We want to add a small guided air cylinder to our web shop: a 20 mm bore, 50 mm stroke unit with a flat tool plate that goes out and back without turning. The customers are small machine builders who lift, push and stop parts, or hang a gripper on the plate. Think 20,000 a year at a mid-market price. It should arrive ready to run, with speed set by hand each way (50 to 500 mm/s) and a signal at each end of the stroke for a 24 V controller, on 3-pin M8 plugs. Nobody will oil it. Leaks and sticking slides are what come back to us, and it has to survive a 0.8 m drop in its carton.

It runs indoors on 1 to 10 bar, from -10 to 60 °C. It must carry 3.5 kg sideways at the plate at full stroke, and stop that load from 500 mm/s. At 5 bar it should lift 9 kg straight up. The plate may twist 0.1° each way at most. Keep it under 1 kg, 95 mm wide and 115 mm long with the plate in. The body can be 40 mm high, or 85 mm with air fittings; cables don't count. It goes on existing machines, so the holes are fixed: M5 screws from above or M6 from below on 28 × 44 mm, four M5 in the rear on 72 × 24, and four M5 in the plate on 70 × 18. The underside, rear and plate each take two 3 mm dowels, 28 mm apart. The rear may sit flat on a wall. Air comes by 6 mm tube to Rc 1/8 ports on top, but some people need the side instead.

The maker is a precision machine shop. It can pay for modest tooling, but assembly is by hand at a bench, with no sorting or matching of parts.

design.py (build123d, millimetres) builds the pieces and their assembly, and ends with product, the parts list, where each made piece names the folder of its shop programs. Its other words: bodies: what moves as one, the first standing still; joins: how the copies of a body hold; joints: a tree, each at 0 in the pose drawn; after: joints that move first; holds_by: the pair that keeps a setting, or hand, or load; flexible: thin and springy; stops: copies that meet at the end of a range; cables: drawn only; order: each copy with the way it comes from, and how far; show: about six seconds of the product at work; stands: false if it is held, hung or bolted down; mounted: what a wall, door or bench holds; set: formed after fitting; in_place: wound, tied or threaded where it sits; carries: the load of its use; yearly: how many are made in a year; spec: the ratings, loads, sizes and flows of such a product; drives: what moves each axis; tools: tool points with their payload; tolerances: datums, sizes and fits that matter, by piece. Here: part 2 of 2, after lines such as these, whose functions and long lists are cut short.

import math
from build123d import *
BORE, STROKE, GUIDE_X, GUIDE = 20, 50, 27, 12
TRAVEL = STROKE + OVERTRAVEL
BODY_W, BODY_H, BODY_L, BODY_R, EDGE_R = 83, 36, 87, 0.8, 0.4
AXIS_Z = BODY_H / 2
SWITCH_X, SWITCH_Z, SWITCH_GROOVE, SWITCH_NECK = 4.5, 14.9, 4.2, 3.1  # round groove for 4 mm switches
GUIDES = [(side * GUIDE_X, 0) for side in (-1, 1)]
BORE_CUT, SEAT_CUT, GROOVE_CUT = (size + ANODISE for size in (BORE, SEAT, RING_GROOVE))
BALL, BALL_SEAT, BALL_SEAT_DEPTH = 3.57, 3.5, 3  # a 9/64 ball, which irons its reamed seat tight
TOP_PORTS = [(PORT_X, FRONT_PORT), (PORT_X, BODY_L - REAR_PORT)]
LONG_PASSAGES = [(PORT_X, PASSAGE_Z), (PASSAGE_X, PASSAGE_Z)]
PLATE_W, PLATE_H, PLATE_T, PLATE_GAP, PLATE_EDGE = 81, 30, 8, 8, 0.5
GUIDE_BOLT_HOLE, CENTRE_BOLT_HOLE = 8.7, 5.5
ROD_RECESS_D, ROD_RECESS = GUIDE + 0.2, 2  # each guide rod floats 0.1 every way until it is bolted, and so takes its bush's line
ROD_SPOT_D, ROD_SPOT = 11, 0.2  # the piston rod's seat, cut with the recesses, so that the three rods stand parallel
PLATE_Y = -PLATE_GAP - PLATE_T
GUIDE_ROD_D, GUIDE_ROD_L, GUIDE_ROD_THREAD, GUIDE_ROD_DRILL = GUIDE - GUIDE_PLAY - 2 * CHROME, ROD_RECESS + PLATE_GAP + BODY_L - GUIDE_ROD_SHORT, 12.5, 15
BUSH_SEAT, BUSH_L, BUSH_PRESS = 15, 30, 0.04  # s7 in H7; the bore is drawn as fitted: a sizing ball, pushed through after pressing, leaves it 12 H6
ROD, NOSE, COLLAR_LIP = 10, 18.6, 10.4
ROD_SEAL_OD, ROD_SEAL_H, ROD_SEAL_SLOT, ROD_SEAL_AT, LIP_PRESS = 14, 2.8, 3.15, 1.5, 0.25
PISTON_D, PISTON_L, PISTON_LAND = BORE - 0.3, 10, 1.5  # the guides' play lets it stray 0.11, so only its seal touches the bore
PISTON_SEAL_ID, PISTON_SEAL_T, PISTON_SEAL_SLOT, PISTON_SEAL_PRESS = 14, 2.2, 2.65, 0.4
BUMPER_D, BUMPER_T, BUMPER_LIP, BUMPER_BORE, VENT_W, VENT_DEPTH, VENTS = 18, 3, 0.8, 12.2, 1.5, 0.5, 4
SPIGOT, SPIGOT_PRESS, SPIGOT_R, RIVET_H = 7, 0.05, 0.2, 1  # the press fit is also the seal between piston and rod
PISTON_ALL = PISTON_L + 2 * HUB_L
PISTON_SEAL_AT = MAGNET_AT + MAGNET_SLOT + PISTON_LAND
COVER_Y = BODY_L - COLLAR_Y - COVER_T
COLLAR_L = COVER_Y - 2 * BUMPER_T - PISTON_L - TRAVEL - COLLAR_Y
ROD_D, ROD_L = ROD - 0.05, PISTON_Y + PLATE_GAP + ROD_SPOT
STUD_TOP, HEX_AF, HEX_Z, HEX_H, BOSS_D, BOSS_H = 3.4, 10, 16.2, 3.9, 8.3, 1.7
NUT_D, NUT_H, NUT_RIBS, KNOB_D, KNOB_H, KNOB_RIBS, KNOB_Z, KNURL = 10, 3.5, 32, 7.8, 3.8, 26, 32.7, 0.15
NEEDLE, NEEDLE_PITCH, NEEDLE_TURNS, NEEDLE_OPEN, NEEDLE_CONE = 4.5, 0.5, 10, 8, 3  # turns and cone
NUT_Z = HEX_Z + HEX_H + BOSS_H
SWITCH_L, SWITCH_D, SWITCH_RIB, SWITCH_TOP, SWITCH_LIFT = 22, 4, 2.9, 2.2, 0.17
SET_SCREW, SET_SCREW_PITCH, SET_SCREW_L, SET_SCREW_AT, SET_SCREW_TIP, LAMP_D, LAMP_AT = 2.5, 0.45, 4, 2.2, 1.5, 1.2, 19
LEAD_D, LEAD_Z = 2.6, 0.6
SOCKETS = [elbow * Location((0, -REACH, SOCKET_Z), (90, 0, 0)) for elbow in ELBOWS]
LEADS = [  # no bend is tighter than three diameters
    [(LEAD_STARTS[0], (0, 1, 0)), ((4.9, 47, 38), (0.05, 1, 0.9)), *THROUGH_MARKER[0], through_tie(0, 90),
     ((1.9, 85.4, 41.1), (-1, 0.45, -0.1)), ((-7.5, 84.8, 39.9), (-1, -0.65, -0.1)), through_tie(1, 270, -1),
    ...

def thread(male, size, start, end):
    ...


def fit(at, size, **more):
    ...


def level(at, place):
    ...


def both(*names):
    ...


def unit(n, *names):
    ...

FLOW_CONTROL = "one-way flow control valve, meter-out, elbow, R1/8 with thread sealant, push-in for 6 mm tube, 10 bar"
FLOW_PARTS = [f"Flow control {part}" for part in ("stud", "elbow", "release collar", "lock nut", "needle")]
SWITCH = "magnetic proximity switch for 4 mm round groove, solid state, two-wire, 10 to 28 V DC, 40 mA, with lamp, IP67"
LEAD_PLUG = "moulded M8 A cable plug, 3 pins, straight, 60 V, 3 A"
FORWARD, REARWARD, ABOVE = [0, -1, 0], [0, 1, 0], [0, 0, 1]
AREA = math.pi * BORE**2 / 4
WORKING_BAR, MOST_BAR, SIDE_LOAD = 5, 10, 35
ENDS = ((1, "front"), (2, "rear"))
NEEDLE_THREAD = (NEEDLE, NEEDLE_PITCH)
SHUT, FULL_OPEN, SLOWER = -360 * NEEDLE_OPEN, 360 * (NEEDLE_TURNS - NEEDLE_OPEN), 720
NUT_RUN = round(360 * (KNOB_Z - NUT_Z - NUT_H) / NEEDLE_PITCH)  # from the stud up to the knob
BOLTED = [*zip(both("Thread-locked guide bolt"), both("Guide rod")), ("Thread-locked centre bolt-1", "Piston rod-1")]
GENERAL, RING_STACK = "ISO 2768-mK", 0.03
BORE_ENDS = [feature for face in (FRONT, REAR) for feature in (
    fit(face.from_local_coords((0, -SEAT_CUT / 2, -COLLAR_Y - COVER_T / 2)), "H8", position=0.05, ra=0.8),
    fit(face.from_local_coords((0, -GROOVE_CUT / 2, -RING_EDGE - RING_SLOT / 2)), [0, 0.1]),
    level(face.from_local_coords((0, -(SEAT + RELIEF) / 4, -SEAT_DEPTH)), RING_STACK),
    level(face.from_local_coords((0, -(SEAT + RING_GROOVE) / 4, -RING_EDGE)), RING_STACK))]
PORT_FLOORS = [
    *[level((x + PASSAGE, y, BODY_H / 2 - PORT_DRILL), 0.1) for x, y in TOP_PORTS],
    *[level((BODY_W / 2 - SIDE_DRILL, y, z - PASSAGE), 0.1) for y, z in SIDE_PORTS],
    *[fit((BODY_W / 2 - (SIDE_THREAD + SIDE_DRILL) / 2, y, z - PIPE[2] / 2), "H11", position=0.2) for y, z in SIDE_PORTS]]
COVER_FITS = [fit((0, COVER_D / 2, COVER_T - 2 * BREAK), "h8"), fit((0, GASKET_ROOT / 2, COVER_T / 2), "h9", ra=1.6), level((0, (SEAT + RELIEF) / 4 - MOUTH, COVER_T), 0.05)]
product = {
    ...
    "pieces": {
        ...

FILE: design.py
        "Flow control lock nut": {"bought": FLOW_CONTROL, "material": "aluminium", "finish": "aluminium", "grams": 0.6, "threads": [thread(False, NEEDLE_THREAD, (0, 0, 0), (0, 0, NUT_H))]},
        "Flow control needle": {"bought": FLOW_CONTROL, "material": "brass", "finish": "nickel", "grams": 4.5, "threads": [thread(True, NEEDLE_THREAD, (0, 0, KNOB_Z), (0, 0, HEX_Z - NEEDLE_CONE))]},
        "Magnetic switch": {"bought": SWITCH, "material": "PBT", "finish": "white plastic", "grams": 0.6,
                            "threads": [thread(False, (SET_SCREW, SET_SCREW_PITCH), (0, SET_SCREW_AT, SWITCH_TOP), (0, SET_SCREW_AT, -SWITCH_D / 2))]},
        "Switch screw": {"bought": SWITCH, "material": "stainless steel", "finish": "stainless steel", "grams": 0.1,
                         "threads": [thread(True, (SET_SCREW, SET_SCREW_PITCH), (0, 0, SET_SCREW_L), (0, 0, 0))]},
        "Marker sleeve": {"bought": "ribbed cable marker sleeve for 2.6 mm cable, 10 long", "material": "PVC", "finish": "white plastic", "grams": 0.1},
        "Cable tie": {"bought": "cable tie 2.5 x 100, nylon, 80 N", "material": "pa66", "finish": "black plastic", "grams": 0.2, "flexible": True},
        "Lead plug": {"bought": LEAD_PLUG, "material": "PVC", "finish": "#a9a19c plastic", "grams": 2},
        "Lead plug ring": {"bought": LEAD_PLUG, "material": "brass", "finish": "nickel", "grams": 2},
    },
    "bodies": {
        "frame": ["Body-1"],
        "slide": [*unit(1, "End plate", "Piston rod", "Piston", "Magnet", "Piston seal", "Thread-locked centre bolt"), *both("Bumper", "Guide rod", "Thread-locked guide bolt")],
        **{f"{end} {part}": unit(n, f"Flow control {part}") for n, end in ENDS for part in ("needle", "lock nut")},
    },
    "joins": [
        *[[copy, "Body-1", "press"] for copy in both("Guide bush", "Sealing ball")],
        ["Piston rod-1", "Piston-1", "press"],
        ["Piston rod-1", "Piston-1", "stake"],
        *[[copy, "Piston-1", "snap"] for copy in both("Bumper")],
        *[[bolt, rod, "glue"] for bolt, rod in BOLTED],  # anaerobic thread locker, high strength, on the whole thread
    ],
    # The elbows swivel all round on their studs, the release collars and the plugs' rings move, and a switch slides along its
    # whole groove once its screw is slackened: all are listed fast, as they are set
    "joints": [
        {"name": "stroke", "type": "slide", "on": "frame", "moves": "slide", "at": [0, 0, AXIS_Z], "axis": FORWARD, "range": [0, TRAVEL]},
        *[{"name": f"{end} throttle", "type": "screw", "on": "frame", "moves": f"{end} needle", "at": [x, y, BODY_H + NUT_Z], "axis": ABOVE, "pitch": NEEDLE_PITCH,
           "range": [SHUT, FULL_OPEN], "after": {f"{end} lock": -SHUT}, "holds_by": unit(n, "Flow control lock nut", "Flow control stud")} for (n, end), (x, y) in zip(ENDS, TOP_PORTS)],
        *[{"name": f"{end} lock", "type": "screw", "on": f"{end} needle", "moves": f"{end} lock nut", "at": [x, y, BODY_H + NUT_Z], "axis": ABOVE, "pitch": NEEDLE_PITCH,
           "range": [0, NUT_RUN]} for (n, end), (x, y) in zip(ENDS, TOP_PORTS)],
    ],
    "stops": [
        {"joint": "stroke", "at": 0, "between": ["Bumper-2", "Head cover-1"]},
        {"joint": "stroke", "at": TRAVEL, "between": ["Bumper-1", "Collar-1"]},
        *[{"joint": f"{end} throttle", "at": SHUT, "between": unit(n, "Flow control needle", "Flow control stud")} for n, end in ENDS],
    ],
    # Going out at 5 and at 10 bar; coming back, the rod takes a quarter of the area, which leaves 118 and 236 N
    "drives": [{"joint": "stroke", "by": ["Body-1", "Piston-1"], "rated": round(AREA * WORKING_BAR / 10), "peak": round(AREA * MOST_BAR / 10), "speed": 500, "brake": False}],
    # The load across the stroke; along it, 5 bar lifts 9 kg. The gap behind the plate closes to 8, and the machine guards it.
    # Load and slide (0.36 kg) may reach a bumper with 0.5 J at most: 3.5 kg at 500 mm/s, 9 kg throttled to 320 mm/s.
    "tools": [{"on": "End plate-1", "at": [0, PLATE_Y, AXIS_Z], "payload_kg": SIDE_LOAD / 10}],
    # Air: 1 to 10 bar (proof 15) from the machine's five-port valve, by 6 mm tube to the two flow controls; the machine's stop button dumps it.
    # Electrics: one rail, 24 V DC from the machine's controller, 40 mA a switch at most. No motor, brake, encoder or board.
    # Magnetic switch-1 (plate out): two cores in the first lead, to pins 1 and 4 of Lead plug-1, which goes to a controller input.
    # Magnetic switch-2 (plate in): two cores in the second lead, to pins 1 and 4 of Lead plug-2, which goes to a controller input.
    "cables": [{"d": LEAD_D, "finish": "#a9a19c plastic", "through": [["frame", list(at), list(way)] for at, way in lead]} for lead in LEADS],
    "order": [
        {"put": ["Body-1"]},
        {"put": both("Sealing ball"), "from": REARWARD, "travel": 10},
        {"put": both("Guide bush"), "from": FORWARD, "travel": 35},  # on a stepped mandrel; then each bore is ball sized and gauged, 12 H6
        {"group": "head cover", "steps": [{"put": ["Head cover-1"]}, {"put": ["Gasket-2"], "from": REARWARD, "travel": 10}]},
        {"put": ["@head cover"], "from": REARWARD, "travel": 15},  # its gasket greased
        {"put": ["Retaining ring-2"], "from": REARWARD, "travel": 10},
        {"group": "piston", "steps": [
            {"put": ["Piston-1"]},
            {"put": ["Piston rod-1"], "from": FORWARD, "travel": 20},
            {"put": ["Magnet-1"], "from": ABOVE, "travel": 25},  # sprung open at its slit
            {"put": ["Piston seal-1"], "from": REARWARD, "travel": 10},
            {"put": ["Bumper-1"], "from": FORWARD, "travel": 80},
            {"put": ["Bumper-2"], "from": REARWARD, "travel": 10}]},
        {"put": ["@piston"], "from": FORWARD, "travel": 85},  # bore, rod and piston seal take 1.5 g of lithium grease, for life
        {"group": "collar", "steps": [{"put": ["Collar-1"]}, {"put": ["Rod seal-1"], "from": FORWARD, "travel": 10}, {"put": ["Gasket-1"], "from": FORWARD, "travel": 10}]},
        {"put": ["@collar"], "from": FORWARD, "travel": 30},  # its bore, its gasket and the rod seal's groove packed with that grease
        {"put": ["Retaining ring-1"], "from": FORWARD, "travel": 15},
        # The body lies flat at 20 C, so that both rods rest on the floors of their bushes, at the bushes' own pitch; two pins back them from the rear
        {"put": both("Guide rod"), "from": FORWARD, "travel": 95},  # with a film of the grease
        {"put": ["End plate-1"], "from": FORWARD, "travel": 15},
        {"put": both("Thread-locked guide bolt"), "from": FORWARD, "travel": 20},  # 12 N m, each rod held by a floating clamp behind the plate
        {"put": ["Thread-locked centre bolt-1"], "from": FORWARD, "travel": 20},  # 4 N m, retracted, so that the rod finds its own line
        {"put": both("Port plug"), "from": [1, 0, 0], "travel": 10},
        *[{"put": unit(n, *FLOW_PARTS), "from": ABOVE, "travel": 15} for n in (1, 2)],
        {"put": unit(1, "Magnetic switch", "Switch screw"), "from": REARWARD, "travel": 75},
        {"put": unit(2, "Magnetic switch", "Switch screw"), "from": REARWARD, "travel": 35},
        # Sleeves and plugs come on the switches' leads: a sleeve is threaded on before the plug is moulded on
        {"put": both("Marker sleeve"), "from": ABOVE, "travel": 15},
        {"put": both("Cable tie"), "in_place": "tied"},
        *[{"put": unit(n, "Lead plug", "Lead plug ring"), "from": ABOVE, "travel": 15} for n in (1, 2)],
    ],
    "show": [
        *[{"move": {"stroke": end}, "seconds": 0.5} for end in (TRAVEL, 0, TRAVEL, 0)],
        {"move": {"front lock": SLOWER, "rear lock": SLOWER}, "seconds": 0.8},
        {"move": {"front throttle": -SLOWER, "rear throttle": -SLOWER}, "seconds": 1},
        *[{"move": {"stroke": end}, "seconds": 1} for end in (TRAVEL, 0)],
    ],
    "carries": [{"on": ["End plate-1"], "newtons": SIDE_LOAD}],
    "tolerances": {
        "Body": {"general": GENERAL, "datums": [[0, 0, -SWITCH_Z], [0, BODY_L / 2, 0]], "features": [
            fit((0, BODY_L / 2, BORE_CUT / 2), "H7", ra=0.2), *BORE_ENDS, *PORT_FLOORS,
            *[fit((x, BUSH_L / 2, -BUSH_SEAT / 2), "H7", position=0.02) for x, _ in GUIDES],
            *[fit((x, BODY_L - BALL_SEAT_DEPTH / 2, z + BALL_SEAT / 2), "H7") for x, z in LONG_PASSAGES]]},
        "End plate": {"general": GENERAL, "features": [
            *[fit((x, ROD_RECESS_D / 2, ROD_RECESS / 2 - PLATE_T), "H9", position=0.05) for x, _ in GUIDES],
            *[level((x, (GUIDE + GUIDE_BOLT_HOLE) / 4, ROD_RECESS - PLATE_T), 0.03) for x, _ in GUIDES],
            level((0, (ROD + CENTRE_BOLT_HOLE) / 4, ROD_SPOT - PLATE_T), 0.03)]},
        "Guide rod": {"general": GENERAL, "features": [fit((0, GUIDE_ROD_D / 2, GUIDE_ROD_L / 2), "js5", ra=0.2)]},
        "Piston rod": {"general": GENERAL, "features": [
            fit((0, ROD_D / 2, ROD_L / 2), "h7", ra=0.2), fit((0, (SPIGOT + SPIGOT_PRESS) / 2, ROD_L + PISTON_ALL / 2), "h6", position=0.03)]},
        "Piston": {"general": GENERAL, "features": [
            fit((0, SPIGOT / 2, PISTON_ALL / 2), "H7"), fit((0, PISTON_D / 2, PISTON_SEAL_AT - PISTON_LAND / 2), "h9", position=0.02),
            fit((0, PISTON_SEAL_ID / 2, PISTON_SEAL_AT + PISTON_SEAL_SLOT / 2), "h9", position=0.02, ra=1.6)]},
        "Collar": {"general": GENERAL, "features": [
            *COVER_FITS, fit((0, ROD / 2, COLLAR_L - 2), "H8", position=0.02, ra=0.8), fit((0, ROD_SEAL_OD / 2, ROD_SEAL_AT + ROD_SEAL_SLOT / 2), "H9", ra=1.6)]},
        "Head cover": {"general": GENERAL, "features": COVER_FITS},
    },
    "stands": False,
    "mounted": ["Body-1"],
    "spec": {
        "grams": 859,
        "volts": 24,
        "celsius": [-10, 60],
        "mates": [["Body-1", "Rc1/8"], ["Body-1", "M6"], ["Body-1", "M5"], ["End plate-1", "M5"]],
        "loads": [{"in": "Body-1", "bar": MOST_BAR}, {"on": "End plate-1", "newtons": SIDE_LOAD, "way": [0, 0, -1], "at": [0, PLATE_Y, AXIS_Z]}],
        # A needle shuts only the exhaust; air comes in past the valve's check seal at any setting
        "flows": [
            {"of": "air", "bar": MOST_BAR, "in": list((SOCKETS[0] * Location((0, 0, -2))).position), "out": [0, 40, AXIS_Z + (BORE + ROD) / 4], "open": {"front throttle": 0}, "shut": {"front lock": -SHUT, "front throttle": SHUT}, "bore": 1},
            {"of": "air", "bar": MOST_BAR, "in": list((SOCKETS[1] * Location((0, 0, -2))).position), "out": [0, COVER_Y - BUMPER_T / 2, AXIS_Z + (BORE + BUMPER_D) / 4], "open": {"rear throttle": 0}, "shut": {"rear lock": -SHUT, "rear throttle": SHUT}, "bore": 1},
        ],
    },
}
